**Kick-off: electric linear actuator for adjustable beds**

Our customer builds lifting frames for a large bed manufacturer and renegotiates prices with it every year. They need a push-pull actuator for backrests and leg rests: 20,000 a year, at a works cost of 45 euros, with room for later savings.

**Work**
- Stroke 200 mm; 6000 N push and 4000 N pull, along the rod only.
- 7 mm/s unloaded, 4 mm/s at full push; 10 % duty.
- It holds either full load with the power off.
- It stops itself at both ends of the stroke; the bed's control unit has no position input.
- Buckling safety of at least 3.5 at full extension.

**Fit**
- Pin centres 360 mm apart when retracted.
- Both ends take 12 mm clevis pins, parallel to each other, through 10 mm bed lugs. The lugs reach 13 mm past the pin's centre. Nothing may stand more than 17 mm beyond a pin.
- Room across the rod: 185 by 95 mm, drive included, cable excluded.
- At most 2.8 kg without cable.

**Supply**
- The control unit gives 24 V DC at 6 A, reverses polarity to reverse travel, and cuts off at 8 A.
- A two-core cable with a two-pin plug; the entry must survive a 60 N cord pull.

**Surroundings**
- Bedrooms and care homes, 5 to 40 °C, wiped down and splashed: IP44.
- Any plastic that encloses electrics must be flame class V-0.

We have general machining, sheet-metal, moulding, welding and electronics assembly in house. Regular suppliers cover castings, forgings, profiles, powder metal, rubber, springs, gears, surface treatment, motors and bearings. Come back with a layout, the load path and an honest list of what still needs testing.

## Design

**What the bed asks for**

Full push at 4 mm/s is 24 W of output, so force is harder to get than power. Three cases size the parts: 6000 N push at full extension (buckling), 4000 N pull (the threads and joints that hold the chain together), and 6000 N with the power off (holding). Retracted length less stroke leaves 160 mm between the pins for everything but the stroke itself.

**1. Motor across the rod, through a worm**

- In line, a 101 mm motor, a 38 mm nut, a 15.9 mm bearing and the two fork depths of 15 and 17 mm add up to 187 mm. Only 160 is available.
- Beside the tube, the motor fits, but 24:1 in spur gears takes two stages, and they add little friction for holding.
- Upright, one worm stage gives 24:1 and helps to hold. The unit becomes 165 mm high and 83.4 mm wide, which the bed allows.

**2. A trapezoidal screw that barely runs back**

A ball screw of 4 mm lead would run back with about 6000 × 4/2π × 0.9 = 3.4 N m, which needs a real brake. Tr16x4 at a friction of 0.08 runs back with only 0.34 N m.

Buckling sets the diameter. With an 11.5 mm root and 260 mm from nut to bearing, π²EI/L² is 25.8 kN, a safety of 4.3. Tr14x3 would give 3.0 and miss the target. The screw is C45.

**3. Torque from motor to rod**

| Step | Needed at 6000 N | Available |
|---|---|---|
| Screw | 6000 N × 1.23 mm = 7.4 N m | – |
| Wheel, with 0.32 N m of brake and bearing drag | 7.7 N m | 8.1 N m at 6 A |
| Motor, worm efficiency 0.68 | 7.7/(24 × 0.68) = 0.47 N m | 0.50 N m at 6 A |

The motor turns at 1440 rpm loaded and 2520 free: 4 and 7 mm/s.

**4. Acetal wheel, steel worm**

The cost aim favours a moulded rim over a bronze wheel. Full push puts 7700/18.3 = 421 N on the teeth. Acetal is the weak partner, so its teeth are 0.3 mm thicker than standard and the steel thread is 0.6 mm thinner. Root stress is then estimated at 35 MPa against 46 allowed. Backlash is 0.3 mm. The centres can close by 0.34 mm before a tooth bottoms; fits and 40 K of warming take 0.17.

The rim is moulded over a sintered steel insert with a lug under each tooth, keyed to the screw. The worm's thrust goes into the motor's own bearings; a 684 ball bearing steadies its tip.

**5. Rod forces stay in metal behind the nut**

If the bearing sat in a plastic housing, 4000 N of pull would hang on small screws in plastic. A cast metal housing could carry it, at more cost and mass. Instead, the screw, bearing, a steel retainer and the rear fork form one chain, and the shells carry none of the push or pull.

- One double-row angular contact bearing 3201 takes push, pull and the wheel's tilt: equivalent static load 4.6 kN against a rating of 5.6.
- Push runs from the outer ring straight into the aluminium fork. Pull runs through the retainer's lip and M36x1 thread.
- With 9.7 mm cheeks at the pin, the rear fork sees 6000/(2 × 9.7 × 12) = 26 MPa.

**6. One extrusion guides, braces and houses the switches**

The guide tube is a keyhole profile. Its 30 mm bore guides the nut, and its side channel stops the nut turning and holds the switch board. The round wall is 2.8 mm, because it braces the extended rod; the channel needs only 1.5. The section is about 330 mm² and 252 mm long: 0.22 kg in aluminium. Steel would add 0.43 kg and break the mass limit.

**7. Rod and nut**

The push tube is 25 mm stainless, as it is wiped down and slides through a seal. The acetal nut has 33 mm of full thread, so full push presses its flanks with 6000/(8.25 × π × 14 × 2) = 8 MPa. An M23x1.5 spigot joins it to the tube, whose 1 mm wall over that thread carries 80 MPa. The front fork is held by rolling the tube into its groove.

**8. Holding without current**

Motor friction through the worm should hold about 1.2 N m, but grease and wear vary. A wrap spring on the wheel's drum adds 310 × (e^(0.1 × 4π) − 1) = 0.8 N m at a friction of 0.10. It slackens on extension, so it costs little while lifting. Against pull it doesn't grip but only drags, with about 0.2 N m: 4000 N runs back with 0.23 N m, so holding rests on the motor's friction. If worn parts creep, the motor needs a brake.

**9. Ends of stroke and wiring**

A ramped lug on the nut presses a changeover microswitch at each end. The tripped switch brakes the motor through a diode; another diode lets it run back. Each switch has its own pair, soldered on the board between the switches, where the nut's lug clears them by 8 mm. Hard stops lie 2 mm further on. The board is in series with the motor, so reversing the supply is the only control needed, and no inner wire flexes. Supply and motor leads end in keyed plugs. A ferrule crimped on the cable inside the grommet takes the cord pull.

**10. Keeping splashes out**

The seam has a tongue and groove with a 2 mm cord squeezed by 20 %. A gasket squeezed by 25 % seals each tube end. O-rings seal the rear fork and the five lid screws, and a ring wipes the rod.

**Making it at 20,000 a year**

- Shells: injection-moulded PA6-GF30 V0, 3 mm walls, 1.5° draft, parted on the motor's axis so that the mould opens straight; only the cross screw at the guide tube's socket needs a slide.
- Front cap: moulded unfilled PA6 V0.
- Nut, wheel rim and tip guide: moulded acetal. The nut's spigot is turned and the wheel's teeth hobbed.
- Insert and spacer: sintered, as both are straight-sided along the press.
- Gear carrier: die-cast A380; motor face, pilot and the worm bearing's seat cut in one set-up.
- Rear fork: gravity die-cast A356, as its solid lugs need feeding; then machined.
- Screw, worm, retainer, front fork: turned steel. Push tube: drawn tube, machined at its ends.
- Guide tube: extruded aluminium 6063, sawn, notched, drilled and anodised. Brake spring: coiled steel wire. Switch board: FR4.
- Seals and motor pad: moulded EPDM. Grommet: moulded V-0 TPE.
- Bought: motor, bearings, locknut, switches, diodes, connectors, cable, O-rings, screws.

**Assembly and service**

1. Join carrier, retainer, snap ring and bearing.
2. Load key, wheel and spacer on the screw, add this gear head, then tighten locknut and rear fork.
3. Fit the brake spring. Press the worm on the motor with the shaft's rear end on an anvil, wind it into the wheel and screw the motor down. Push on the tip bearing and the motor pad.
4. Run on the nut; fit tip guide, push tube and front fork; roll the groove.
5. Fix the guide tube in the housing and slide in the board.
6. Slide the drive in from behind, fit two carrier screws and plug in the leads.
7. Add seam seal, grommet, lid and nine screws, then the cap.

For service, the five lid screws free the lid and expose the plugs. With the cap and carrier screws out, the drive leaves as one unit.

**Check against the brief**

| Target | Verdict |
|---|---|
| Stroke 200, pins at 360 mm | Met as drawn: 200 between the end positions, pins 311 + 49 = 360 apart; the switches trip about 0.3 mm before each end, and a late one can add 1.4 mm |
| 12 mm pins, 10 mm lugs, 17 mm beyond pin | Met: 12.2 holes, 10.2 slots, 15 mm; slots 15 and 17 mm deep from the pin |
| 185 × 95 mm | Met: 165 × 83.4 |
| 2.8 kg | Met: 2.5 |
| 6000 N push at 6 A | To be tested: 6300 N at friction 0.08, but 6.9 A needed at 0.10, which the supply doesn't give. Unless the grease keeps to 0.08 cold and worn, a stronger motor must give more torque per ampere, which on 24 V cuts the unloaded speed to about 6 mm/s and needs the customer's consent |
| 4000 N pull | To be tested, chiefly the rolled joint |
| 7 and 4 mm/s | To be tested with the motor |
| 10 % duty, 5 to 40 °C | To be tested: 120 W lost at full push, 12 W on average |
| Holding unpowered | To be tested, new and worn |
| Buckling 3.5 | Screw alone 4.3; whole strut estimated at 4.0, to be tested |
| Stops itself at both ends | To be tested |
| IP44, 60 N cord pull | To be tested |
| V-0 enclosure | Partly met: shells, grommet and front cap are V-0. The two-pin supply plug is specified only as PVC and must be ordered in V-0. The cap closes the tube round the switches, where plain acetal would miss the class, so it is an unfilled V-0 polyamide, whose swelling and wear on the rod have to be tested |
| 45 euros | Not costed, so parts and assembly must be priced before release; served by plastic shells, moulded wheel and nut, sintered insert |

Weak spots that are still open:

- The wheel's flanks must bed in, and their wear is unproven. The 46 MPa holds for 10,000 tooth loads, which is only 200 strokes at full push, so an endurance test comes first. The brief names no life, so we must ask the customer for the number of strokes; if 35 MPa is too much for it, the rim must become wider or bronze.
- A jam at the 8 A cut-off raises push to about 8.6 kN. That takes the tooth root to about 50 MPa and the bearing past its static rating. Either the control unit must cut off nearer 6 A, which we have to ask the customer, or the teeth and the bearing must grow.
- There is no back-up nut, so a stripped acetal thread would drop the backrest with someone on or under it. Before release, a steel safety nut must be added that travels with the drive nut, takes the load when that thread fails and fits within the 360 mm. For now this need is missed. Two turns of steel thread take 8 mm, but at the rear hard stop only 2.7 mm is free between the tip screw and the front fork. The nut's room, its lock against turning and its play on the screw have to be worked out, and the model doesn't have it.
- At full push the motor takes 24 V × 6 A = 144 W. A 120 W rating would fall short of that, so it is ordered for 144 W of input; its supplier must confirm the rating.

design.py (build123d, millimetres) builds the pieces and their assembly, and ends with product, the parts list, where each made piece names the folder of its shop programs. Its other words: bodies: what moves as one, the first standing still; joins: how the copies of a body hold; joints: a tree, each at 0 in the pose drawn; flexible: thin and springy; stops: copies that meet at the end of a range; couples: gears, screws, belts and cables; followers: pushed along until they touch; cables: drawn only; order: each copy with the way it comes from, and how far; show: about six seconds of the product at work; stands: false if it is held, hung or bolted down; mounted: what a wall, door or bench holds; part_of: the larger machine; carries: the load of its use; yearly: how many are made in a year; spec: the ratings, loads, sizes and flows of such a product; lead: screwed in along its way; aside: pushed off its place meanwhile; drives: what moves each axis; tools: tool points with their payload; tolerances: datums, sizes and fits that matter, by piece. Part 1 of 2:

FILE: design.py
"""L-shaped 24 V linear actuator: 6000 N push, 4000 N pull, 200 mm stroke, drawn retracted.

Places are given from the gear centre: X along the rod, counted from the motor's axis; Y and Z from the rod's axis.
The assembly stands a quarter turn from these axes, with the rod toward -Y and the motor toward +X.
"""
from functools import cache
from math import acos, atan2, cos, degrees, hypot, pi, radians, sin, sqrt, tan

from build123d import *


def polar(r, angle):
    return r * cos(radians(angle)), r * sin(radians(angle))


def lean(length, angle):
    return length * tan(radians(angle))


# ---- Axes
STROKE = 200
PUSH, PULL = 6000, 4000  # newtons, along the rod only
OVERRUN = 2  # to the hard stops; a switch that trips as late as its tolerances allow stops the rod 0.6 short of them
AXIS_HEIGHT = 33
MOTOR_Y = -22.4
REAR_PIN = 49
FRONT_PIN = REAR_PIN - (STROKE + 160)
PIN_HOLE, FORK_SLOT, PIN_TO_TIP = 12.2, 10.2, 15  # for 12 mm clevis pins to ISO 2341 and 10 mm lugs

# ---- Shells
SEAM = Plane.YZ
WALL, DRAFT, FINE_DRAFT, LEAD_IN = 3, 1.5, 0.6, 0.4
TOWER_FRONT, TOWER_REAR, TOWER_WIDTH, TOWER_TOP = -43.5, 35.5, 72, 140
SIDE_R, CORNER_R, DOME_R, CROWN_R = 72, 8, 190, 0.8
FLUTES, FLUTE_PITCH, FLUTE_START, FLUTE_DEPTH, FLUTE_R = 19, 4, 36, 0.7, 3.5
LABEL_BAND = 37
CASE_R, CASE_FRONT, CASE_REAR, CASE_SIDE, CASE_TOP = 25, -18.5, 34, -42, 24
CASE_KEEL, CASE_CORNER_R = -20.5, 5
FLOOR_Z, FLOOR_SLOPE = -1.8, 15  # the tower's underside, where it leaves the gear case
EAR, EAR_R, EAR_SLOPE = (19.8, 27.5), 5.2, 15
LOBE_R, WAIST_R = 5.7, 4
SOCKET_FRONT, SOCKET_R, SOCKET_HEIGHT = -59.5, 23, 22  # radius and height at the seam, before draft
SOCKET_CORNER_R, SOCKET_EDGE_R, SOCKET_ROOT_R, CASE_EDGE_R, FLOOR_EDGE_R = 2.6, 0.8, 1.5, 1.2, 0.8
SOCKET_PLAY, SLEEVE_WALL, SLEEVE_END = 0.1, 2.4, -22
SOCKET_SCREW, SOCKET_NOSE_R = (-53, -34.2), 3
SOCKET_HOLE, SOCKET_NUT_SEAT, SOCKET_NUT_FLATS = 4.15, -8.1, 7
SOCKET_RIBS, SOCKET_RIB_WIDTH = 3, 1.5  # they take up the draft's play round the tube
SOCKET_TOP = SOCKET_HEIGHT / 2 - lean(3.8 - SOCKET_SCREW[0], DRAFT)
LID_SEAT, POCKET_R, POCKET_WALL = 3.5, 5.5, 2.5
POCKET_SPAN = 30.8
POCKETS = [(MOTOR_Y - POCKET_SPAN, 124), (MOTOR_Y + POCKET_SPAN, 124), (MOTOR_Y - POCKET_SPAN, 20), (-37, -15)]
LID_SCREWS = [*POCKETS, EAR]
LOBE_ANGLES = (40, 135, 225, 315)
FORK_SCREWS = [polar(CASE_R, a) for a in LOBE_ANGLES]
BOSS_R, PILOT, PILOT_DEPTH, FORK_PILOT_DEPTH, SCREW_CLEARANCE = 3.7, 2.7, 17, 12, 3.9
LID_SCREW_LENGTH, FORK_SCREW_LENGTH, SCREW_SEAL_D, SCREW_SEAL_DEPTH = 14, 10, 6.5, 0.95
GROOVE_WIDTH, GROOVE_DEPTH, TONGUE_WIDTH, TONGUE_HEIGHT = 1.3, 3.2, 1, 1.6
SEAL_WIDTH, SEAL_HEIGHT, GASKET, GASKET_FITTED = 0.85, 2, 1.6, 1.2  # squeezed 20 and 25 %
GROMMET_Y, GROMMET_NECK, GROMMET_FLANGE_R, GROMMET_LENGTH, CABLE_D = -50.3, 8.4, 6.2, 13.5, 5
GROMMET_TOP, GROMMET_BORE = WALL + 1.8, 4.7
FERRULE_D, FERRULE_LENGTH, FERRULE_FLANGE_D, FERRULE_WALL = 6, 6, 10.4, 0.5  # its flange can't pass the neck's hole
FERRULE_SEAT = FERRULE_D - 0.1
CABLE_HEADING, CABLE_COIL_START, CABLE_COIL_R, CABLE_COILS, CABLE_PITCH, SUPPLY_PLUG_D = 45, 135, 16, 12, 6.5, 15
CABLE_TURN, CABLE_SWING, SUPPLY_PLUG_AT = CABLE_COIL_START + CABLE_COILS * CABLE_PITCH, 19, (120, 55, SUPPLY_PLUG_D / 2)
GROMMET_Z = FLOOR_Z + lean(CASE_SIDE - GROMMET_Y, FLOOR_SLOPE)
GROMMET_PLACE = Pos(0, GROMMET_Y, GROMMET_Z) * Rot(-FLOOR_SLOPE, 0, 0)

# ---- Guide tube, cap and rod
TUBE_R, TUBE_WALL, CHANNEL_HEIGHT, CHANNEL_REACH = 17.8, 1.5, 13.4, 33
TUBE_BORE = 30  # the round is thicker than the channel, as it braces the extended rod against buckling
CAP_LENGTH, CAP_PROUD = 12.5, 0.9
CAP_REAR = FRONT_PIN + 38
CAP_LIP, CAP_CREST = 4, 1.4  # the lip laps over the tube's end and its seal
TUBE_FRONT = CAP_REAR - CAP_LIP
TUBE_REAR = -25
TUBE_LENGTH = TUBE_REAR - TUBE_FRONT
NOTCH_D, NOTCH_Y = 4, SOCKET_SCREW[1]
CAP_SPIGOT, CAP_SLEEVE_R, CAP_BORE, CAP_FACE, CAP_WALL, CAP_RIBS = 14, 14.4, 25.2, 2.4, 1.9, (0, 65, 130, 230, 295)
CAP_SCREW_BACK, CAP_SCREW_Y, CAP_PILOT, CAP_SCREW_HOLE, CAP_SCREW_HEAD = 7, -23, 1.7, 2.4, 4.4
CAP_BOSS, CAP_COLLAR_R, CAP_ROOT_R = 4.2, 15.2, 0.6
WIPER_AT, WIPER_GROOVE_D, WIPER_GROOVE_WIDTH = 9.8, 27.5, 2
ROD_D, ROD_BORE = 25, 21
ROD_SEAT = 21.4  # both ends are bored to this, which cleans up any bore within the tube's tolerance
FORK_HEAD, FORK_SLOT_DEPTH, FORK_CHAMFER, FORK_TIP_D = 33, 32, 5, 13
FORK_SPIGOT, FORK_SPIGOT_D = 14, ROD_SEAT - 0.06
BEAD_AT, BEAD_WIDTH, BEAD_DEPTH = 3.5, 3.3, 1.1
BULGE_WIDTH, BULGE_DEPTH = 4.6, 1  # the rolled groove from inside

# ---- Lead screw Tr16x4 with the ISO 2901 profile, and its nut
LEAD, SCREW_D, SCREW_ROOT, NUT_BORE, NUT_ROOT, FLANK, FLANK_PLAY = 4, 16, 11.5, 12, 16.5, 15, 0.2
NUT_REAR, NUT_LENGTH, NUT_BODY, NUT_D, NUT_MOUTH = -24, 38, 16, TUBE_BORE - 0.3, 17
NUT_THREAD, NUT_PITCH, NUT_NECK, NUT_NECK_R, NUT_RELIEF = 23, 1.5, 21, 0.8, 3.6
LUG_REACH, LUG_WIDTH, RAMP_LENGTH, RAMP_RISE, RAMP_WIDTH = 18, 10.2, 5, 3, 4.4
NUT_PARTING, NUT_RIBS, NUT_WALL, NUT_FLOOR = NUT_BODY - RAMP_LENGTH, 10, 2, 3.5
ROD_REAR = NUT_REAR - NUT_BODY
ROD_FRONT = FRONT_PIN - PIN_TO_TIP + FORK_HEAD
ROD_LENGTH, ROD_THREAD, ROD_THREAD_BORE, ROD_FORK_BORE = ROD_REAR - ROD_FRONT, 24, 26, FORK_SPIGOT + 0.5
COLLAR_D, COLLAR_FRONT, COLLAR_REAR, RUNOUT = 14, NUT_REAR + OVERRUN, -19, 6
THREAD_END = NUT_REAR - NUT_LENGTH - STROKE - OVERRUN
THREAD_LENGTH = COLLAR_FRONT - THREAD_END
SCREW_PHASE = 0.4  # where the groove crosses local +X
NUT_PHASE = SCREW_PHASE - OVERRUN + LEAD / 2
TIP_D, TIP_LENGTH, TIP_GUIDE_D, TIP_THREAD, TIP_HOLE = 9, 4, 20.4, 11, 14
TIP_SCREW, TIP_PITCH, STOP_WASHER = 6, 1, (6.4, 17, 3)  # washer to DIN 7349
JOURNAL_D, JOURNAL_END, SCREW_END, LOCKNUT_THREAD = 12.01, 24, 30.5, 12  # journal ground to 12 m5
LOCKNUT_D, LOCKNUT_WIDTH, LOCKNUT_SLOT = 22, 4, (3, 2)  # KM1 to DIN 981
KEY_SIZE, KEY_LENGTH, KEY_AT, KEY_FLOOR, KEYWAY_TOP = 4, 16, -6, 3.5, 7.8  # DIN 6885
RELIEF, RELIEF_DEPTH = 1.5, 0.7  # the grooves that end the fine threads

# ---- Worm gear 24 : 1
MODULE, TEETH, PRESSURE_ANGLE, HELIX, ADDENDUM = 1.5, 24, 20, 10.6, 1.25
BACKLASH = 0.3  # the centres may close by 0.34; fits and 40 K of warming take 0.17
# The acetal teeth are thicker, the steel thread thinner. Full push is 422 N on 1.6 teeth: 35 MPa at the root, where 10,000 cycles at 60 C allow 46.
TOOTH_EXTRA = 0.6
WHEEL_PITCH_R = MODULE * TEETH / cos(radians(HELIX)) / 2
WHEEL_TIP_R, WHEEL_WIDTH = WHEEL_PITCH_R + ADDENDUM, 10
WORM_LEAD = pi * MODULE / cos(radians(HELIX))
WORM_PITCH_R = -MOTOR_Y - WHEEL_PITCH_R
WORM_D, WORM_ROOT, WORM_SHANK, WORM_JOURNAL, WORM_HUB_D, WORM_BORE = 11.2, 5, 4.96, 4.005, 11.6, 7.97  # journal 4 k5; bore H6, for an 8 h6 shaft
WORM_TIP, WORM_SHOULDER, WORM_START, WORM_END, WORM_NECK, WORM_TOP, WORM_BORE_DEPTH = -17.5, -13, -8.5, 8.5, 13.5, 28.5, 12
WORM_BEARING_D, WORM_BEARING_WIDTH = 9, 4  # bearing 684 to ISO 15; it floats in the carrier and takes 120 N
INSERT_BORE, INSERT_WIDTH, INSERT_ROOT_R, INSERT_TIP_R, INSERT_LUG_WIDTH = 12.04, 6, 13.2, 14.5, 2  # a lug stands under each tooth
DRUM_D, COLLAR_ROOM, SPACER_D, SPACER_BORE = 22, 14.4, 17, 12.1

# ---- Wrap-spring brake
WIRE, COILS, COIL_PITCH, SPRING_LEG, EYE_R, EYE_ANGLE = 1.6, 2, 2, 23, 2.4, 240
PRELOAD = 40  # degrees by which the free spring is wound tighter than it sits: 310 N mm, 780 MPa
COIL_R = (DRUM_D + WIRE) / 2
ANCHOR_FACE, ANCHOR_ANGLE, ANCHOR_THREAD, ANCHOR_HOLE = -5.6, 116, 8, 10
ANCHOR = polar(hypot(COIL_R - EYE_R, SPRING_LEG), ANCHOR_ANGLE)

# ---- Rear fork, bearing and retainer
FORK_WIDTH, FORK_CORNER_R, FORK_TIP_R, FORK_ROOT_R, CAST_DRAFT = 30, 7, 4, 1.5, 1
INDEX_FLATS, INDEX_CORNERS, INDEX_PLAY = 20.8, 21.1, 0.1  # milled; eight positions, 45 degrees apart
# Bearing 3201 to ISO 15: two rows at 30 degrees take push, pull and the wheel's tilt. C0 5.6 kN against P0 4.6 kN at full push.
BEARING_REAR, BEARING_D, BEARING_WIDTH, BEARING_SEAT = 25.5, 32, 15.9, 31.99
BEARING_AT = BEARING_REAR - BEARING_WIDTH
SPACER_LENGTH = BEARING_AT - INSERT_WIDTH / 2
FORK_FRONT, CUP_D, CUP_FLOOR, FORK_STOCK = 18, 27, 31.3, 1
NOSE_FRONT, NOSE_D, RETAINER_BORE, RETAINER_THREAD, RETAINER_REAR = 6, 34.97, 27.5, 36, 24.5
FLANGE_D, FLANGE_REAR, SPANNER_SLOTS, SPANNER_SLOT, SPANNER_DEPTH = 42, FORK_FRONT - 0.5, 4, 5, 3  # for a hook spanner DIN 1810 A 40-42
SNAP_GROOVE_D, SNAP_GROOVE_WIDTH, SNAP_RING_SECTION, SNAP_RING_GAP = 34.4, 1.6, (2.3, 1.5), 3  # for a snap ring SW 35
FORK_BODY_D, FORK_SHOULDER, FORK_SEAL_AT, FORK_GROOVE_D, FORK_GROOVE_WIDTH = 42.9, 30.7, 28, 40, 2.7  # for an O-ring 40x2
GLAND_D, GLAND_FRONT, GLAND_MOUTH = 43.1, 24, 44.1  # its bore in the lid

# ---- Gear carrier and motor
WEB_FRONT, WEB_REAR, RING_R, RING_BORE = 8.4, 12, 21, 35
PLATE_BOTTOM, MOTOR_FACE, PLATE_REACH, SPOT_FACE, SPOT_DEPTH = 26.7, 32, 24, 8.5, 1.1
PLATE_WIDTH, PLATE_STOCK, TAB_WIDTH, POST_BOSS_R, POST_PILOT = 40, 1.2, 20, 3.6, 3
FOOT_TOP, FOOT_WIDTH, FOOT_REACH = -12.2, 12.4, 6.3
POSTS, POST_FRONT, POST_HOLE = [(MOTOR_Y + side * 19.4, 27) for side in (1, -1)], -14, 4
MOTOR_D, MOTOR_PILOT, MOTOR_SCREW_HOLE, MOTOR_SHAFT, MOTOR_LENGTH, MOTOR_DOME = 58, 22, 4.5, 8, 101, 22
MOTOR_SCREWS = [polar(18, angle) for angle in (-12, 168)]  # turned so that a straight key passes the rear fork
PILOT_SEAT, WORM_WAY, WORM_WAY_DEPTH = 2.3, 13, 6.5
LEAD_EXITS, LEAD_EXIT_DEPTH, CORE_D = [(16, -14), (22, -12)], 2, 1.7
PAD_R, PAD_BOTTOM, PAD_TOP, PAD_SQUEEZE = 14, 125.5, 136.6, 0.3

# ---- Switch board
BOARD_Y, BOARD_THICKNESS, BOARD_WIDTH = -30, 1.6, 10
BOARD_REAR, TAIL_FRONT, TAIL_TOP = -9, SLEEVE_END + 0.1, 22
SWITCH_SIZE, SWITCH_PINS, BUTTON_OFFSET = (19.8, 6.4, 9.5), (-7.5, 0, 7.5), 2.75
PINS_PROUD = 0.5  # the pins are cropped to this after soldering, 1 clear of the channel's floor
# A plunger trips after 0.8 of its 3.2. The lug presses it 2.3: 1.5 past that and 0.9 short of the case, against tolerances of 0.9 and 0.7.
BUTTON_OUT, BUTTON_R, BUTTON_ON_RAMP = 3.2, 1.1, 2.4
BUTTONS = [NUT_REAR - BUTTON_ON_RAMP, ROD_REAR - STROKE + BUTTON_ON_RAMP]
SWITCHES, SWITCH_TURNS = [BUTTONS[0] + BUTTON_OFFSET, BUTTONS[1] - BUTTON_OFFSET], (180, 0)
BOARD_FRONT = SWITCHES[1] - 12
DIODE_SIZE = (7.9, 5.9, 2.3)  # DO-214AB
DIODES = [SWITCHES[0] - 16, SWITCHES[0] - 27, SWITCHES[1] + 16, SWITCHES[1] + 27]  # by each switch, one to brake and one to run back
SWITCH_PIN_HOLE, HEADER_PIN_HOLE = 1.3, 1.7
BOARD_FACE = BOARD_Y + BOARD_THICKNESS
RAMP_REACH = LUG_REACH - RAMP_RISE + ((BUTTON_ON_RAMP + 0.1) * RAMP_RISE + BUTTON_R * hypot(RAMP_LENGTH, RAMP_RISE)) / RAMP_LENGTH - BUTTON_R
BUTTON_PRESSED = BOARD_FACE + SWITCH_SIZE[2] + BUTTON_OUT + RAMP_REACH
HEADER_X, HEADERS, HEADER_PITCH, POST_HEIGHT, PLUG_FRONT, PLUG_LENGTH = -19, [7.5, 16.8], 3.96, 4.8, 7.2, 13  # JST VH


# ---- Sketches and features that several pieces share
def half_section(*points):
    """A profile of (radius, height) points, to revolve about Z."""
    with BuildSketch(Plane.XZ) as profile:
        with BuildLine():
            Polyline(*points, close=True)
        make_face()
    return profile.sketch


def ring_section(bore, outside, height, edge=0.2):
    a, b = bore / 2, outside / 2
    return half_section((a + edge, 0), (b - edge, 0), (b, edge), (b, height - edge), (b - edge, height),
                        (a + edge, height), (a, height - edge), (a, edge))


def across(x):
    return Plane.YZ.offset(x)


def level(z):
    return Plane.XY.offset(z)


def keyhole(plane, r, height, reach, corner, throat):
    """A round with a flat-sided channel toward -Y."""
    with BuildSketch(plane) as outline:
        Circle(r)
        Rectangle(reach, height, align=(Align.MAX, Align.CENTER))
        fillet(outline.vertices().group_by(Axis.X)[1], throat)
        fillet(outline.vertices().group_by(Axis.X)[0], corner)
    return outline.sketch


def tube_outline(plane, grow=0.0):
    return keyhole(plane, TUBE_R + grow, CHANNEL_HEIGHT + 2 * grow, CHANNEL_REACH + grow, max(1 + grow, 0.4), max(1 - abs(grow), 0.6))


def station(z):
    """A section plane of the pieces that lie along the rod, with the channel toward -Y."""
    return Plane((0, 0, z), x_dir=(0, 1, 0), z_dir=(0, 0, 1))


def drafted(outline, plane, length, angle):
    """The outline extruded from its plane, narrowing by the draft angle."""
    solids = []
    for face in outline.faces():
        with BuildPart() as prism:
            extrude(face, abs(length), dir=plane.z_dir * length)
            sides = [f for f in prism.faces() if abs(f.normal_at().dot(plane.z_dir)) < 0.5]
            draft(sides, Plane(plane.origin, z_dir=plane.z_dir * length), angle)
        solids.append(prism.part)
    return solids


def peg(at, start, end, r, angle=FINE_DRAFT):
    """A boss or core pin along X at (y, z), of radius r at its start."""
    root = Plane((start, *at), x_dir=(0, 0, 1), z_dir=(end - start, 0, 0))
    return Solid.make_cone(r, r - lean(abs(end - start), angle), abs(end - start), root)


def index_outline(plane, grow=0.0):
    with BuildSketch(plane) as outline:
        RegularPolygon(INDEX_FLATS + grow, 8, major_radius=False)
        RegularPolygon(INDEX_CORNERS + grow, 8, major_radius=False, rotation=22.5, mode=Mode.INTERSECT)
    return outline.sketch


def thread_turn(lead, root_r, open_r, root_width, flank):
    """One right-handed turn of a trapezoidal groove, starting on +X."""
    mouth = root_width / 2 + lean(abs(open_r - root_r), flank)
    with BuildPart() as groove:
        with BuildLine() as path:
            Helix(lead, lead, root_r)
        section = half_section((root_r, -root_width / 2), (open_r, -mouth), (open_r, mouth), (root_r, root_width / 2))
        sweep(section, path.line, is_frenet=True)
    return groove.part


SCREW_GROOVE = LEAD / 2 - lean(SCREW_D - LEAD / 2 - SCREW_ROOT, FLANK)
NUT_GROOVE = SCREW_GROOVE + FLANK_PLAY
WORM_GROOVE = WORM_LEAD / 2 + TOOTH_EXTRA - lean(2 * WORM_PITCH_R - WORM_ROOT, PRESSURE_ANGLE)


# ---- The two shells. way is -1 for the housing and 1 for the lid; inset 0 gives the skin, WALL the room inside.
def tower_plan(inset, z):
    with BuildSketch(level(z)) as plan:
        with Locations(((TOWER_FRONT + TOWER_REAR) / 2, MOTOR_Y)):
            Rectangle(TOWER_REAR - TOWER_FRONT - 2 * inset, 2 * TOWER_WIDTH)
        for side in (1, -1):
            with Locations((0, MOTOR_Y + side * (SIDE_R - TOWER_WIDTH / 2))):
                Circle(SIDE_R - inset, mode=Mode.INTERSECT)
        fillet(plan.vertices(), CORNER_R - inset)
    return plan.sketch


def tangent_outline(rounds, inset):
    """An outline on the seam that runs anticlockwise over rounds (y, z, radius) and their tangents. Hollows have negative radii."""
    normals = []
    for (y0, z0, r0), (y1, z1, r1) in zip(rounds, rounds[1:] + rounds[:1]):
        normals.append(degrees(atan2(z1 - z0, y1 - y0) - acos(round((r0 - r1) / hypot(y1 - y0, z1 - z0), 12))))
    with BuildSketch(SEAM) as outline:
        with BuildLine():
            arcs = [CenterArc((y, z), abs(r - inset), a + 180 * (r < 0), (b - a) % 360 - 360 * (r < 0))
                    for (y, z, r), a, b in zip(rounds, normals[-1:] + normals, normals)]
            for first, second in zip(arcs, arcs[1:] + arcs[:1]):
                if (first @ 1 - second @ 0).length > 0.001:
                    Line(first @ 1, second @ 0)
        make_face()
    return outline.sketch


def waist(lobe_angle, side):
    """The hollow between the gear case and a screw lobe."""
    reach = CASE_R + WAIST_R
    spread = degrees(acos((CASE_R ** 2 + reach ** 2 - (LOBE_R + WAIST_R) ** 2) / (2 * CASE_R * reach)))
    return (*polar(reach, lobe_angle + side * spread), -WAIST_R)


def case_rounds():
    """The gear case from its corner on the motor side, under the rod, to the upper lobe on the far side."""
    upper, _, near, far = LOBE_ANGLES
    barrel, lobes = (0, 0, CASE_R), [(*at, LOBE_R) for at in FORK_SCREWS]
    return [(CASE_SIDE + CASE_CORNER_R, CASE_KEEL + CASE_CORNER_R, CASE_CORNER_R), lobes[2], waist(near, 1), barrel,
            waist(far, -1), lobes[3], waist(far, 1), barrel, waist(upper, -1), lobes[0]]


def case_outline(inset, ear):
    if ear:
        top = [(*EAR, EAR_R), (0, EAR[1] + lean(EAR[0], EAR_SLOPE), EAR_R)]
    else:
        top = [waist(LOBE_ANGLES[0], 1), (0, 0, CASE_R)]
    return tangent_outline([*case_rounds(), *top, (CASE_SIDE + CASE_CORNER_R, CASE_TOP - CASE_CORNER_R, CASE_CORNER_R)], inset)


def blended(prism, r):
    """A prism along X, with the edges of its front face rounded."""
    with BuildPart() as rounded:
        add(prism)
        fillet(rounded.faces().sort_by(Axis.X)[0].edges(), r)
    return rounded.part


@cache
def shell_body(way, inset):
    with BuildPart() as body:
        extrude(tower_plan(inset, -CASE_R), TOWER_TOP + 2 * CASE_R)
        with Locations((0, MOTOR_Y, TOWER_TOP - DOME_R)):
            Sphere(DOME_R - inset, rotation=(0, 90, 0), mode=Mode.INTERSECT)
        fillet(body.faces().filter_by(GeomType.SPHERE).edges(), CROWN_R)
        with BuildSketch(SEAM) as above_floor:
            with Locations(Pos(CASE_SIDE, FLOOR_Z) * Rot(0, 0, -FLOOR_SLOPE) * Pos(0, inset)):
                Rectangle(3 * TOWER_WIDTH, 2 * TOWER_TOP, align=(Align.CENTER, Align.MIN))
        add(drafted(above_floor.sketch, SEAM, way * TOWER_WIDTH, DRAFT), mode=Mode.INTERSECT)
        if way < 0:
            outline = keyhole(SEAM, SOCKET_R - inset, SOCKET_HEIGHT - 2 * inset, -CASE_SIDE - inset, SOCKET_CORNER_R, 0.5)
            [case] = drafted(case_outline(inset, ear=True), SEAM, CASE_FRONT + inset, DRAFT)
            [socket] = drafted(outline, SEAM, SOCKET_SCREW[0] + 6 if inset else SOCKET_FRONT, DRAFT)
            add([case, socket] if inset else [blended(case, CASE_EDGE_R), blended(socket, SOCKET_EDGE_R)])
        else:
            with BuildSketch(Plane.XZ) as step:  # the gear case ends short of the tower
                Polygon((CASE_REAR - inset, -CASE_R), (TOWER_REAR + 1, -CASE_R), (TOWER_REAR + 1, CASE_TOP + inset + 1),
                        (CASE_REAR - inset, CASE_TOP + inset), align=None)
            extrude(step.sketch, TOWER_WIDTH, both=True, mode=Mode.SUBTRACT)
            add(drafted(case_outline(inset, ear=False), SEAM, CASE_REAR - inset, DRAFT))
        if not inset:  # blends along the tower's lower edge and round the socket's root
            low = body.edges().filter_by_position(Axis.Z, FLOOR_Z, CASE_TOP)
            fillet(low.filter_by(GeomType.ELLIPSE).sort_by(SortBy.LENGTH)[-1], FLOOR_EDGE_R)
            if way < 0:
                root = body.edges().filter_by(GeomType.CIRCLE).filter_by_position(Axis.X, TOWER_FRONT - 0.1, TOWER_FRONT + 0.1)
                fillet(root.sort_by(SortBy.LENGTH)[-1], SOCKET_ROOT_R)
    return body.part


def flutes(way):
    """The hollow flutes that run round one end of the tower, up to the plain band."""
    plan = tower_plan(FLUTE_DEPTH - FLUTE_R, FLUTE_START + FLUTE_PITCH / 2)
    end = plan.face().split(across(way * LABEL_BAND / 2), Keep.TOP if way > 0 else Keep.BOTTOM)
    path = Wire(end.edges().sort_by(Axis.X, reverse=way < 0)[1:])
    with BuildPart() as hollows:
        with BuildSketch(Plane(path @ 0, x_dir=(0, 0, 1), z_dir=path % 0)):
            with Locations(*[(k * FLUTE_PITCH, 0) for k in range(FLUTES)]):
                Circle(FLUTE_R)
        sweep(path=path)
    return hollows.part


def seam_band(width):
    """A band along the middle of the housing's rim."""
    corner, nook, half = 2.6, 0.3, TOWER_WIDTH / 2
    dome, far, near = TOWER_TOP - DOME_R, MOTOR_Y + half, MOTOR_Y - half
    crown = dome + sqrt((DOME_R - corner) ** 2 - (half - corner) ** 2)
    rounds = [*case_rounds(), (*EAR, EAR_R),
              (far + nook, EAR[1] + lean(EAR[0] - far - nook, EAR_SLOPE) + (EAR_R + nook) / cos(radians(EAR_SLOPE)), -nook),
              (far - corner, crown, corner), (MOTOR_Y, dome, DOME_R), (near + corner, crown, corner),
              (near + corner, FLOOR_Z + lean(CASE_SIDE - near - corner, FLOOR_SLOPE) + corner / cos(radians(FLOOR_SLOPE)), corner),
              (CASE_SIDE - nook, FLOOR_Z + lean(nook, FLOOR_SLOPE) - nook / cos(radians(FLOOR_SLOPE)), -nook)]
    return tangent_outline(rounds, (WALL - width) / 2) - tangent_outline(rounds, (WALL + width) / 2)


def grommet_hole(grow=0.0):
    return GROMMET_PLACE * Solid.make_cylinder(GROMMET_NECK / 2 + grow, WALL + 1, level(-0.5))


def socket_bore():
    """The guide tube's seat. It widens toward its mouth and ends on a shoulder."""
    seat = across(TUBE_REAR + GASKET_FITTED)
    with BuildPart() as bore:
        add(drafted(tube_outline(seat, SOCKET_PLAY), seat, SOCKET_FRONT - seat.origin.X - 1, -0.5))
        with BuildSketch(seat) as ribs:
            with PolarLocations(TUBE_R + 0.02, SOCKET_RIBS):
                Rectangle(1, SOCKET_RIB_WIDTH, align=(Align.MIN, Align.CENTER))
        extrude(ribs.sketch, SOCKET_FRONT, mode=Mode.SUBTRACT)
        mouth = across(SOCKET_FRONT + 2)
        add(drafted(tube_outline(mouth), mouth, -2, -20))
        add(drafted(tube_outline(seat, 0.15 - TUBE_WALL), seat, SLEEVE_END - seat.origin.X, 1))
    return bore.part


def socket_screw_hole(bottom=-SOCKET_HEIGHT / 2):
    """The hole, and the nut's pocket under it."""
    seat = Plane((*SOCKET_SCREW, SOCKET_NUT_SEAT))
    with BuildPart() as hole:
        with BuildSketch(seat) as shank:
            Circle(SOCKET_HOLE / 2 + 0.1)
        add(drafted(shank.sketch, seat, SOCKET_HEIGHT / 2 - SOCKET_NUT_SEAT, 0.5))
        with BuildSketch(seat) as pocket:
            RegularPolygon(SOCKET_NUT_FLATS / 2 + 0.05, 6, major_radius=False)
        add(drafted(pocket.sketch, seat, bottom - SOCKET_NUT_SEAT, -FINE_DRAFT))
    return hole.part


def pad_ribs(way):
    """Two ribs under the dome that cradle the motor pad."""
    with BuildPart() as ribs:
        with BuildSketch(SEAM) as ends:
            with Locations(*[(MOTOR_Y + side * PAD_R / 2, PAD_BOTTOM + 3) for side in (1, -1)]):
                Rectangle(1.4, TOWER_TOP - PAD_BOTTOM, align=(Align.CENTER, Align.MIN))
        add(drafted(ends.sketch, SEAM, -way * TOWER_FRONT, -FINE_DRAFT))
        with Locations((0, MOTOR_Y, PAD_TOP)):
            Cylinder(PAD_R - PAD_SQUEEZE, 30, mode=Mode.SUBTRACT)
    return ribs.part


@cache
def housing_skin():
    with BuildPart() as skin:
        add(shell_body(-1, 0))
        add(flutes(-1), mode=Mode.SUBTRACT)
        corner = (SOCKET_FRONT + SOCKET_NOSE_R - 0.1, CASE_SIDE + lean(-SOCKET_FRONT, DRAFT) + SOCKET_NOSE_R - 0.2)
        with BuildSketch() as nose:  # rounds the socket's outer corner
            with Locations(corner):
                Rectangle(2 * SOCKET_NOSE_R, 2 * SOCKET_NOSE_R, align=Align.MAX)
                Circle(SOCKET_NOSE_R, mode=Mode.SUBTRACT)
        extrude(nose.sketch, SOCKET_HEIGHT, both=True, mode=Mode.SUBTRACT)
        with Locations((*SOCKET_SCREW, SOCKET_TOP)):  # level seat of the socket screw
            Box(8, 9, 1, align=(Align.CENTER, Align.CENTER, Align.MIN), mode=Mode.SUBTRACT)
        add(socket_bore(), mode=Mode.SUBTRACT)
    return skin.part


@cache
def housing_room():
    with BuildPart() as room:
        add(shell_body(-1, WALL))
        sleeve = tube_outline(across(SLEEVE_END), SLEEVE_WALL)
        add(drafted(sleeve, across(SLEEVE_END), SOCKET_FRONT - SLEEVE_END, -FINE_DRAFT), mode=Mode.SUBTRACT)
        add([peg(at, 0, TOWER_FRONT, BOSS_R, -FINE_DRAFT) for at in LID_SCREWS], mode=Mode.SUBTRACT)
        add([peg(at, POST_FRONT, TOWER_FRONT, POST_BOSS_R, -FINE_DRAFT) for at in POSTS], mode=Mode.SUBTRACT)
        add(pad_ribs(-1), mode=Mode.SUBTRACT)
    return room.part


def housing_cores():
    """Pilot holes, seam groove and the grommet's notch."""
    pilots = [peg(at, 0, -PILOT_DEPTH, PILOT / 2 + 0.1, 0.5) for at in LID_SCREWS]
    pilots += [peg(at, POST_FRONT, TOWER_FRONT + WALL + 1, POST_PILOT / 2, 0.5) for at in POSTS]
    return [*pilots, Solid.extrude(seam_band(GROOVE_WIDTH).face(), (-GROOVE_DEPTH, 0, 0)), grommet_hole()]


def make_housing():
    with BuildPart() as housing:
        add(housing_skin())
        add(housing_room(), mode=Mode.SUBTRACT)
        for core in housing_cores():
            add(core, mode=Mode.SUBTRACT)
        add(socket_screw_hole(), mode=Mode.SUBTRACT)
    return housing.part


def pocket_outlines(plane, r):
    """The screw pockets, open to the side; the lowest is open downward too."""
    with BuildSketch(plane) as outlines:
        for y, z in POCKETS:
            out = 1 if y > MOTOR_Y else -1
            if z > 0:
                with Locations((y + out * r, z)):
                    SlotOverall(4 * r, 2 * r)
            else:
                with Locations((y - r, z - r)):
                    RectangleRounded(4 * r, 4 * r, r)
    return outlines.sketch


@cache
def lid_skin():
    with BuildPart() as skin:
        add(shell_body(1, 0))
        add(drafted(case_outline(0, ear=True), SEAM, LID_SEAT, DRAFT))
        add(flutes(1), mode=Mode.SUBTRACT)
        seat = across(LID_SEAT)
        add(drafted(pocket_outlines(seat, POCKET_R), seat, TOWER_REAR, -DRAFT), mode=Mode.SUBTRACT)
        add([peg(at, LID_SEAT, LID_SEAT - SCREW_SEAL_DEPTH, SCREW_SEAL_D / 2, DRAFT) for at in LID_SCREWS], mode=Mode.SUBTRACT)
    return skin.part


@cache
def lid_room():
    with BuildPart() as room:
        add(shell_body(1, WALL))
        add(drafted(pocket_outlines(SEAM, POCKET_R + POCKET_WALL), SEAM, TOWER_REAR, -DRAFT), mode=Mode.SUBTRACT)
        add([peg(at, CASE_REAR - FORK_PILOT_DEPTH - 2, CASE_REAR, BOSS_R, -FINE_DRAFT) for at in FORK_SCREWS], mode=Mode.SUBTRACT)
        add(peg((0, 0), GLAND_FRONT, CASE_REAR, GLAND_D / 2 + SLEEVE_WALL, -FINE_DRAFT), mode=Mode.SUBTRACT)
        with BuildSketch() as gland:
            Polygon((0, 0), (CASE_REAR - WALL, 0), (CASE_REAR - WALL, GLAND_D / 2), (GLAND_FRONT + 1.5, GLAND_D / 2 + 0.05),
                    (GLAND_FRONT, GLAND_MOUTH / 2), (0, GLAND_MOUTH / 2 + lean(GLAND_FRONT, FINE_DRAFT)), align=None)
        revolve(gland.sketch, Axis.X)
        rear = across(CASE_REAR)
        add(drafted(index_outline(rear, INDEX_PLAY), rear, -CASE_REAR, -CAST_DRAFT))
    return room.part


def fork_screw_holes():
    return [peg(at, CASE_REAR, CASE_REAR - FORK_PILOT_DEPTH, PILOT / 2 + 0.1, 0.5) for at in FORK_SCREWS]


def lid_screw_holes():
    return [peg(at, 0, LID_SEAT - SCREW_SEAL_DEPTH, SCREW_CLEARANCE / 2 + 0.05) for at in LID_SCREWS]


def lid_tongue():
    with BuildPart() as tongue:
        extrude(seam_band(TONGUE_WIDTH), TONGUE_HEIGHT, dir=(-1, 0, 0))
        with Locations(GROMMET_PLACE):
            Box(2 * WALL, GROMMET_NECK, 3 * WALL, mode=Mode.SUBTRACT)
    return tongue.part


def make_rear_lid():
    with BuildPart() as lid:
        add(lid_skin())
        add(lid_room(), mode=Mode.SUBTRACT)
        add([*lid_screw_holes(), *fork_screw_holes(), grommet_hole()], mode=Mode.SUBTRACT)
        add(lid_tongue())
    return lid.part


def make_seam_seal():
    with BuildPart() as seal:
        extrude(seam_band(SEAL_WIDTH), SEAL_HEIGHT, dir=(1, 0, 0))
        with Locations(GROMMET_PLACE):  # both ends press on the grommet's neck
            Cylinder(GROMMET_NECK / 2 - 0.1, 3 * WALL, mode=Mode.SUBTRACT)
    return seal.part


def make_socket_seal():
    with BuildPart() as seal:
        extrude(tube_outline(station(0)), GASKET)
        extrude(tube_outline(station(0), 0.15 - TUBE_WALL), GASKET, mode=Mode.SUBTRACT)
        fillet(seal.faces().sort_by(Axis.Z)[0].edges(), 0.5)
    return seal.part


def make_grommet():
    bore, neck, end = GROMMET_BORE / 2, GROMMET_NECK / 2 + 0.2, -GROMMET_LENGTH
    seat, floor = FERRULE_SEAT / 2, GROMMET_TOP - FERRULE_LENGTH
    with BuildPart() as grommet:
        revolve(half_section((bore, end), (4.4, end), (4.4, end + 1.4), (3.7, end + 1.5), (3.7, end + 2.6), (4.3, end + 2.7), (4.9, -2.4),
                             (GROMMET_FLANGE_R, -2.3), (GROMMET_FLANGE_R, 0), (neck, 0), (neck, WALL + 0.1), (5.4, WALL + 0.1),
                             (5.4, GROMMET_TOP), (seat, GROMMET_TOP), (seat, floor), (bore, floor)), Axis.Z)
    return grommet.part


def make_motor_pad():
    height, depth, bore = PAD_TOP - PAD_BOTTOM, MOTOR_FACE + MOTOR_LENGTH - PAD_BOTTOM, MOTOR_DOME / 2 - 0.1
    with BuildPart() as pad:
        revolve(half_section((bore + 0.6, 0), (PAD_R, 0), (PAD_R, height - 0.8), (PAD_R - 0.8, height), (0, height), (0, depth),
                             (bore, depth), (bore, 0.6)), Axis.Z)
    return pad.part


# ---- Guide tube and cap. Local Z points forward along the rod.
def guide_tube_section():
    inner = CHANNEL_HEIGHT / 2 - TUBE_WALL
    with BuildSketch(station(0)) as profile:
        add(tube_outline(Plane.XY))
        add(keyhole(Plane.XY, TUBE_BORE / 2, 2 * inner, CHANNEL_REACH - TUBE_WALL, 0.4, 0.6), mode=Mode.SUBTRACT)
        for side in (1, -1):  # a rib and a ledge make each groove for the board
            with Locations((BOARD_FACE + 0.9, side * inner)):
                RectangleRounded(1.2, 1.6, 0.4)
            with Locations((BOARD_Y - 1.1, side * inner)):
                RectangleRounded(2.2, 1.6, 0.4)
    return profile.sketch


def make_guide_tube():
    with BuildPart() as tube:
        extrude(guide_tube_section(), TUBE_LENGTH)
        with Locations((0, NOTCH_Y, TUBE_REAR - SOCKET_SCREW[0])):  # notch for the socket screw
            Cylinder(NOTCH_D / 2, 2 * CHANNEL_HEIGHT, rotation=(0, 90, 0), mode=Mode.SUBTRACT)
        with Locations(Plane((-CHANNEL_HEIGHT / 2, CAP_SCREW_Y, TUBE_LENGTH - CAP_LIP - CAP_SCREW_BACK), z_dir=(-1, 0, 0))):
            CounterSinkHole(CAP_SCREW_HOLE / 2, CAP_SCREW_HEAD / 2, 2 * TUBE_WALL, 90)
    return tube.part


def cap_blank():
    hollow, seat, inset = CAP_LENGTH - CAP_FACE, CAP_LIP + GASKET_FITTED, CAP_PROUD - CAP_WALL
    with BuildPart() as cap:
        add(drafted(tube_outline(station(0), CAP_PROUD), station(0), CAP_LENGTH, FINE_DRAFT))
        fillet(cap.faces().sort_by(Axis.Z)[-1].edges(), 0.6)
        room = keyhole(station(0), TUBE_R + inset, CHANNEL_HEIGHT + 2 * inset, CHANNEL_REACH + inset, 1, 0.6)
        add(drafted(room, station(0), hollow, FINE_DRAFT), mode=Mode.SUBTRACT)
        with BuildSketch(station(hollow)) as collar:  # the wall round the wiper's groove
            Circle(CAP_COLLAR_R)
        add(drafted(collar.sketch, station(hollow), seat - hollow, DRAFT))
        fillet(cap.edges().filter_by_position(Axis.Z, hollow - 0.1, hollow + 0.1), CAP_ROOT_R)
        add(drafted(tube_outline(station(seat)), station(seat), -seat, -FINE_DRAFT), mode=Mode.SUBTRACT)
        with BuildSketch(station(hollow)) as spigot:  # sleeve, centring ribs and the screw's boss
            Circle(CAP_SLEEVE_R)
            for angle in CAP_RIBS:
                Rectangle(TUBE_BORE / 2, 2, rotation=angle, align=(Align.MIN, Align.CENTER))
            Rectangle(-CAP_SCREW_Y, 2, align=(Align.MAX, Align.CENTER))
            with Locations((CAP_SCREW_Y, 0)):
                Rectangle(CAP_BOSS, CHANNEL_HEIGHT - 2 * TUBE_WALL + 0.1)
        add(drafted(spigot.sketch, station(hollow), -hollow - CAP_SPIGOT, FINE_DRAFT))
        with BuildSketch(station(hollow)) as ties:  # tie the ribs and the boss to the skirt
            for angle in CAP_RIBS:
                Rectangle(TUBE_R, 2.2, rotation=angle, align=(Align.MIN, Align.CENTER))
            with Locations((CAP_SCREW_Y, 0)):
                Rectangle(CAP_BOSS + 0.2, CHANNEL_HEIGHT)
        add(drafted(ties.sketch, station(hollow), seat - hollow, 0.5))
        with BuildSketch(station(seat)) as crests:  # they fill the tube's bore and hold the cap square against its seal
            for angle in CAP_RIBS:
                Rectangle(TUBE_BORE / 2 + 0.03, CAP_CREST, rotation=angle, align=(Align.MIN, Align.CENTER))
        add(drafted(crests.sketch, station(seat), -seat - CAP_SPIGOT, 0.55))
        revolve(half_section((CAP_SLEEVE_R - 0.1, -CAP_SPIGOT), (TUBE_R, -CAP_SPIGOT), (TUBE_R, 4 - CAP_SPIGOT)).rotate(Axis.Z, -60), Axis.Z, 300,
                mode=Mode.SUBTRACT)  # lead-in on the ribs
        with BuildSketch(station(-CAP_SPIGOT)) as bore:
            Circle(CAP_BORE / 2 - 0.2)
        add(drafted(bore.sketch, station(-CAP_SPIGOT), CAP_SPIGOT + CAP_LENGTH, FINE_DRAFT), mode=Mode.SUBTRACT)
    return cap.part


def make_front_cap():
    r, groove = CAP_BORE / 2, WIPER_GROOVE_D / 2
    a, b = WIPER_AT - WIPER_GROOVE_WIDTH / 2, WIPER_AT + WIPER_GROOVE_WIDTH / 2
    with BuildPart() as cap:
        add(cap_blank())
        revolve(half_section((0, -CAP_SPIGOT), (r + 0.5, -CAP_SPIGOT), (r, 1 - CAP_SPIGOT), (r, a), (groove, a), (groove, b), (r, b),
                             (r, CAP_LENGTH), (0, CAP_LENGTH)), Axis.Z, mode=Mode.SUBTRACT)
        with Locations((0, CAP_SCREW_Y, -CAP_SCREW_BACK)):
            Cylinder(CAP_PILOT / 2, CHANNEL_HEIGHT, rotation=(0, 90, 0), mode=Mode.SUBTRACT)
    return cap.part


# ---- Rod
def bead_section(r, at, width, depth):
    with BuildSketch(Plane.XZ) as bead:
        with BuildLine():
            arc = ThreePointArc((r, at - width / 2), (r - depth, at), (r, at + width / 2))
            Line(arc @ 1, arc @ 0)
        make_face()
    return bead.sketch


def push_tube_blank():
    outer, bore, seat, thread = ROD_D / 2, ROD_BORE / 2, ROD_SEAT / 2, NUT_THREAD / 2
    fork = ROD_LENGTH - ROD_FORK_BORE
    with BuildPart() as tube:
        revolve(half_section((thread, 0), (outer - 0.2, 0), (outer, 0.2), (outer, ROD_LENGTH - 0.3), (outer - 0.3, ROD_LENGTH),
                             (seat + LEAD_IN, ROD_LENGTH), (seat, ROD_LENGTH - LEAD_IN), (seat, fork), (bore, fork - 1),
                             (bore, ROD_THREAD_BORE + 1), (seat, ROD_THREAD_BORE), (seat, ROD_THREAD), (thread, ROD_THREAD)), Axis.Z)
    return tube.part


def make_push_tube():
    with BuildPart() as tube:
        add(push_tube_blank())
        revolve(bead_section(ROD_D / 2, ROD_LENGTH - BEAD_AT, BEAD_WIDTH, BEAD_DEPTH), Axis.Z, mode=Mode.SUBTRACT)
        revolve(bead_section(ROD_SEAT / 2, ROD_LENGTH - BEAD_AT, BULGE_WIDTH, BULGE_DEPTH), Axis.Z)
    return tube.part


def make_front_fork():
    r, spigot = ROD_D / 2, FORK_SPIGOT_D / 2
    with BuildPart() as fork:
        revolve(half_section((0, -FORK_SPIGOT), (spigot - 0.5, -FORK_SPIGOT), (spigot, 1.5 - FORK_SPIGOT), (spigot, 0), (r - 0.3, 0), (r, 0.3),
                             (r, FORK_HEAD - FORK_CHAMFER), (FORK_TIP_D / 2, FORK_HEAD), (0, FORK_HEAD)), Axis.Z)
        revolve(bead_section(ROD_SEAT / 2, -BEAD_AT, BULGE_WIDTH, BULGE_DEPTH), Axis.Z, mode=Mode.SUBTRACT)
        with Locations((0, 0, FORK_HEAD)):
            Box(2 * ROD_D, FORK_SLOT, 2 * FORK_SLOT_DEPTH, mode=Mode.SUBTRACT)
        with Locations((0, 0, FORK_HEAD - PIN_TO_TIP)):
            Cylinder(PIN_HOLE / 2, 2 * ROD_D, rotation=(90, 0, 0), mode=Mode.SUBTRACT)
    return fork.part


def nut_blank():
    parting = station(NUT_PARTING)
    with BuildPart() as nut:
        outline = keyhole(parting, NUT_D / 2, LUG_WIDTH, LUG_REACH, 0.6, 0.4)
        add(drafted(outline, parting, -NUT_PARTING, FINE_DRAFT))
        add(drafted(outline, parting, RAMP_LENGTH, FINE_DRAFT))
        for end, way in ((0, 1), (NUT_BODY, -1)):  # ramps that press the switches, between the lug's two cheeks
            with BuildSketch(Plane.YZ) as ramp:
                Polygon((RAMP_RISE - LUG_REACH, end), (-LUG_REACH, end), (-LUG_REACH, end + way * RAMP_LENGTH), align=None)
            extrude(ramp.sketch, RAMP_WIDTH / 2, both=True, mode=Mode.SUBTRACT)
        with BuildSketch(level(NUT_BODY)) as spigot:
            Circle(NUT_THREAD / 2 + 0.4)
        add(drafted(spigot.sketch, level(NUT_BODY), NUT_LENGTH - NUT_BODY, FINE_DRAFT))
        with BuildSketch() as pockets:
            Circle(NUT_D / 2 - NUT_WALL)
            Circle(NUT_NECK / 2, mode=Mode.SUBTRACT)
            with PolarLocations(NUT_THREAD / 2, NUT_RIBS, start_angle=90):
                Rectangle(10, 1.8, mode=Mode.SUBTRACT)
        add(drafted(pockets.sketch, Plane.XY, NUT_BODY - NUT_FLOOR, FINE_DRAFT), mode=Mode.SUBTRACT)
    return nut.part


def nut_core():
    """What the Tr thread is moulded round: a pin with a cone for each of the nut's mouths, and the turns on it."""
    bore, mouth, end = NUT_BORE / 2, NUT_MOUTH / 2, NUT_LENGTH
    with BuildPart() as pin:
        revolve(half_section((0, 0), (mouth, 0), (bore, mouth - bore), (bore, end - mouth + bore), (mouth, end), (0, end)), Axis.Z)
    turn = thread_turn(LEAD, NUT_ROOT / 2, bore - 0.3, NUT_GROOVE, FLANK)
    return [pin.part, *(Pos(0, 0, NUT_PHASE + k * LEAD) * turn for k in range(-1, NUT_LENGTH // LEAD + 1))]


def make_drive_nut():
    r, neck = NUT_THREAD / 2, NUT_NECK / 2
    with BuildPart() as nut:
        add(nut_blank())
        with BuildSketch(Plane.XZ) as turned:  # the thread's crest and its rounded relief
            Polygon((neck, NUT_BODY), (r + 1, NUT_BODY), (r + 1, NUT_LENGTH), (neck, NUT_LENGTH), (r, NUT_LENGTH - 1),
                    (r, NUT_BODY + NUT_RELIEF), (neck, NUT_BODY + NUT_RELIEF / 2), align=None)
            fillet(turned.vertices().group_by(Axis.X)[0].sort_by(Axis.Y)[:2], NUT_NECK_R)
        revolve(turned.sketch, Axis.Z, mode=Mode.SUBTRACT)
        for piece in nut_core():
            add(piece, mode=Mode.SUBTRACT, clean=False)
    return nut.part


# ---- Spindle. The screw's origin is the collar's front face.
def make_lead_screw():  # the thread is cut and polished, where a maker with thread rolls would roll it
    r, root, journal, tip = SCREW_D / 2, SCREW_ROOT / 2 - 0.05, JOURNAL_D / 2, TIP_D / 2
    collar, seat, end = (COLLAR_FRONT - x for x in (COLLAR_REAR, JOURNAL_END, SCREW_END))
    top, stud, neck = THREAD_LENGTH + TIP_LENGTH, LOCKNUT_THREAD / 2, LOCKNUT_THREAD / 2 - RELIEF_DEPTH
    with BuildPart() as screw:
        revolve(half_section((0, end), (stud - 0.6, end), (stud, end + 0.6), (stud, seat - RELIEF), (neck, seat - RELIEF), (neck, seat),
                             (journal - 0.3, seat), (journal, seat + 0.6), (journal, collar), (COLLAR_D / 2, collar), (COLLAR_D / 2, 0),
                             (root, 0), (root, RUNOUT), (r, RUNOUT), (r, THREAD_LENGTH - 1), (r - 1, THREAD_LENGTH),
                             (tip, THREAD_LENGTH), (tip, top - 0.4), (tip - 0.4, top), (0, top)), Axis.Z)
        with Locations((0, 0, top)):
            Hole((TIP_SCREW - TIP_PITCH) / 2, TIP_HOLE)
            CounterSinkHole(TIP_SCREW / 2, TIP_SCREW / 2 + 0.25, TIP_THREAD, 60)
        with BuildSketch(Plane.YZ.offset(KEY_FLOOR)) as keyway:
            with Locations((0, COLLAR_FRONT - KEY_AT)):
                SlotOverall(KEY_LENGTH, KEY_SIZE, rotation=90)
        extrude(keyway.sketch, KEY_SIZE, mode=Mode.SUBTRACT)
        turn = thread_turn(LEAD, SCREW_ROOT / 2, r + 0.3, SCREW_GROOVE, FLANK)
        add([Pos(0, 0, SCREW_PHASE + k * LEAD) * turn for k in range(THREAD_LENGTH // LEAD + 1)], mode=Mode.SUBTRACT, clean=False)
    return screw.part


def make_ring(bore, outside, height, edge=0.2):
    with BuildPart() as ring:
        revolve(ring_section(bore, outside, height, edge), Axis.Z)
    return ring.part


def make_tip_guide():
    return make_ring(TIP_D + 0.15, TIP_GUIDE_D, TIP_LENGTH, 0.3)


def make_key():
    with BuildPart() as key:
        with BuildSketch():
            SlotOverall(KEY_LENGTH, KEY_SIZE)
        extrude(amount=KEY_SIZE)
    return key.part


def insert_bore():
    with BuildSketch() as bore:
        Circle(INSERT_BORE / 2)
        Rectangle(KEYWAY_TOP, KEY_SIZE + 0.04, align=(Align.MIN, Align.CENTER))
    return bore.sketch


def insert_outline():
    with BuildSketch() as outline:
        with PolarLocations(INSERT_TIP_R, TEETH, start_angle=180 / TEETH):
            Rectangle(INSERT_TIP_R - DRUM_D / 2, INSERT_LUG_WIDTH, align=(Align.MAX, Align.CENTER))
        Circle(INSERT_ROOT_R)
        fillet([v for v in outline.vertices() if abs(v.Y) > 0.1], 0.5)
    return outline.sketch


def make_wheel_insert():
    """The wheel's steel hub: a lugged flange under the rim, and the brake drum, whose end stops the retracting nut."""
    with BuildPart() as insert:
        extrude(insert_outline(), INSERT_WIDTH / 2, both=True)
        with BuildSketch():
            Circle(DRUM_D / 2)
        extrude(amount=COLLAR_FRONT)
        with Locations(Plane((0, 0, COLLAR_FRONT), z_dir=(0, 0, -1))):
            Hole(COLLAR_ROOM / 2, COLLAR_REAR - COLLAR_FRONT)
        extrude(insert_bore(), -COLLAR_FRONT, both=True, mode=Mode.SUBTRACT)
    return insert.part


def make_spacer():
    with BuildPart() as spacer:
        with BuildSketch():
            Circle(SPACER_D / 2)
            Circle(SPACER_BORE / 2, mode=Mode.SUBTRACT)
        extrude(amount=SPACER_LENGTH)
    return spacer.part


def wheel_envelope():
    """The rim, which closes over both sides of the insert's flange, before its teeth are cut."""
    half, hub = WHEEL_WIDTH / 2, DRUM_D / 2
    with BuildPart() as wheel:
        revolve(half_section((hub, -half), (WHEEL_TIP_R, -half), (WHEEL_TIP_R - lean(WHEEL_WIDTH, FINE_DRAFT), half), (hub, half)), Axis.Z)
    return wheel.part


def tooth_gap():
    """The space between two involute teeth of the wheel, on +X."""
    pressure = atan2(tan(radians(PRESSURE_ANGLE)), cos(radians(HELIX)))
    base, root = WHEEL_PITCH_R * cos(pressure), WHEEL_PITCH_R - 1.25 * MODULE
    at_base = pi / (2 * TEETH) + (BACKLASH - TOOTH_EXTRA) / (2 * WHEEL_PITCH_R) - tan(pressure) + pressure
    radii = [base + (WHEEL_TIP_R + 0.2 - base) * k / 5 for k in range(6)]
    flank = [polar(r, degrees(at_base + tan(acos(base / r)) - acos(base / r))) for r in radii]
    foot = polar(root, degrees(at_base))
    with BuildSketch() as gap:
        with BuildLine():
            for side in (1, -1):
                Spline(*[(x, side * y) for x, y in flank])
            Polyline(flank[0], foot, (foot[0], -foot[1]), (flank[0][0], -flank[0][1]))
            Line(flank[-1], (flank[-1][0], -flank[-1][1]))
        make_face()
    return gap.face()

def make_worm_wheel():
    length = WHEEL_WIDTH + 2
    twist = degrees(lean(length, HELIX) / WHEEL_PITCH_R)
    start = Pos(0, 0, -length / 2) * Rot(0, 0, -twist / 2) * tooth_gap()
    gap = Solid.extrude_linear_with_rotation(start, (0, 0, -length / 2), (0, 0, length), twist)
    with BuildPart() as wheel:
        add(wheel_envelope())
        extrude(insert_outline(), INSERT_WIDTH / 2, both=True, mode=Mode.SUBTRACT)
        with PolarLocations(0, TEETH, start_angle=180):
            add(gap, mode=Mode.SUBTRACT)
    return wheel.part


def make_worm():
    r, shank, journal, hub, bore = WORM_D / 2, WORM_SHANK / 2, WORM_JOURNAL / 2, WORM_HUB_D / 2, WORM_BORE / 2
    floor = WORM_TOP - WORM_BORE_DEPTH
    with BuildPart() as worm:
        revolve(half_section((0, WORM_TIP + 1.7), (1, WORM_TIP), (journal - 0.4, WORM_TIP), (journal, WORM_TIP + 0.4), (journal, WORM_SHOULDER),
                             (shank, WORM_SHOULDER), (shank, WORM_START), (r, WORM_START), (r, WORM_END), (shank, WORM_END), (shank, WORM_NECK),
                             (r, WORM_NECK), (hub, WORM_NECK + hub - r), (hub, WORM_TOP), (bore + 0.4, WORM_TOP), (bore, WORM_TOP - 0.4),
                             (bore, floor), (0, floor)), Axis.Z)
        turn = thread_turn(WORM_LEAD, WORM_ROOT / 2, r + 0.2, WORM_GROOVE, PRESSURE_ANGLE)
        for k in range(-3, 2):
            add(Pos(0, 0, (k + 0.25) * WORM_LEAD) * turn, mode=Mode.SUBTRACT, clean=False)
    return worm.part


def make_brake_spring():
    with BuildPart() as spring:
        with BuildLine() as hook:
            CenterArc((COIL_R - EYE_R, -SPRING_LEG), EYE_R, -EYE_ANGLE, EYE_ANGLE)
            Line((COIL_R, -SPRING_LEG), (COIL_R, 0))
        coils = [Edge.make_helix(COIL_PITCH, COIL_PITCH / 2, COIL_R).moved(Pos(0, 0, k * COIL_PITCH / 2) * Rot(0, 0, 180 * k)) for k in range(2 * COILS)]
        path = Wire([*hook.edges(), *coils])
        with BuildSketch(Plane(path @ 0, z_dir=path % 0)):
            Circle(WIRE / 2)
        sweep(path=path, clean=False)
    return spring.part


# ---- Rear fork and bearing retainer
def rear_fork_blank():
    root, face = across(CASE_REAR), FORK_FRONT - FORK_STOCK
    with BuildPart() as fork:
        add(peg((0, 0), CASE_REAR, face, FORK_BODY_D / 2 + FORK_STOCK, -CAST_DRAFT))
        with BuildSketch(root) as lugs:
            RectangleRounded(FORK_WIDTH, FORK_WIDTH, FORK_CORNER_R)
        add(drafted(lugs.sketch, root, REAR_PIN + PIN_TO_TIP - CASE_REAR, FINE_DRAFT))
        fillet(fork.faces().sort_by(Axis.X)[-1].edges(), FORK_TIP_R)
        fillet(fork.faces().filter_by(Axis.X).sort_by(Axis.X)[-2].inner_wires()[0].edges(), FORK_ROOT_R)
        add(peg((0, 0), face, BEARING_REAR - FORK_STOCK, RETAINER_THREAD / 2 - 0.5 - FORK_STOCK, 2), mode=Mode.SUBTRACT)
        add(peg((0, 0), BEARING_REAR - FORK_STOCK, CUP_FLOOR, CUP_D / 2, 4), mode=Mode.SUBTRACT)
        fillet(fork.edges().filter_by(GeomType.CIRCLE).filter_by_position(Axis.X, CUP_FLOOR - 0.1, CUP_FLOOR + 0.1), FORK_ROOT_R)
    return fork.part


def make_rear_fork():
    with BuildPart() as fork:
        add(rear_fork_blank())
        split(bisect_by=across(FORK_FRONT))
        for d, start, length in ((FORK_BODY_D, FORK_FRONT, CASE_REAR - FORK_FRONT),
                                 (FORK_GROOVE_D, FORK_SEAL_AT - FORK_GROOVE_WIDTH / 2, FORK_GROOVE_WIDTH)):
            with BuildSketch(across(start)) as outside:
                Circle(CASE_R)
                Circle(d / 2, mode=Mode.SUBTRACT)
            extrude(outside.sketch, length, mode=Mode.SUBTRACT)
        with BuildSketch(across(FORK_SHOULDER)) as index:
            Circle(CASE_R)
            add(index_outline(Plane.XY), mode=Mode.SUBTRACT)
        extrude(index.sketch, CASE_REAR - FORK_SHOULDER, mode=Mode.SUBTRACT)
        for d, start in ((RETAINER_THREAD, FORK_FRONT), (RETAINER_THREAD + 0.3, BEARING_REAR - RELIEF)):
            with BuildSketch(across(start)) as bore:
                Circle(d / 2)
            extrude(bore.sketch, BEARING_REAR - start, mode=Mode.SUBTRACT)
        add(peg((0, 0), FORK_FRONT, FORK_FRONT + 1, RETAINER_THREAD / 2 + 0.2, 45), mode=Mode.SUBTRACT)
        with Locations((CASE_REAR, 0, 0)):
            Box(2 * FORK_WIDTH, FORK_SLOT, 2 * FORK_WIDTH, align=(Align.MIN, Align.CENTER, Align.CENTER), mode=Mode.SUBTRACT)
        with Locations((REAR_PIN, 0, 0)):
            Cylinder(PIN_HOLE / 2, 2 * FORK_WIDTH, rotation=(90, 0, 0), mode=Mode.SUBTRACT)
    return fork.part
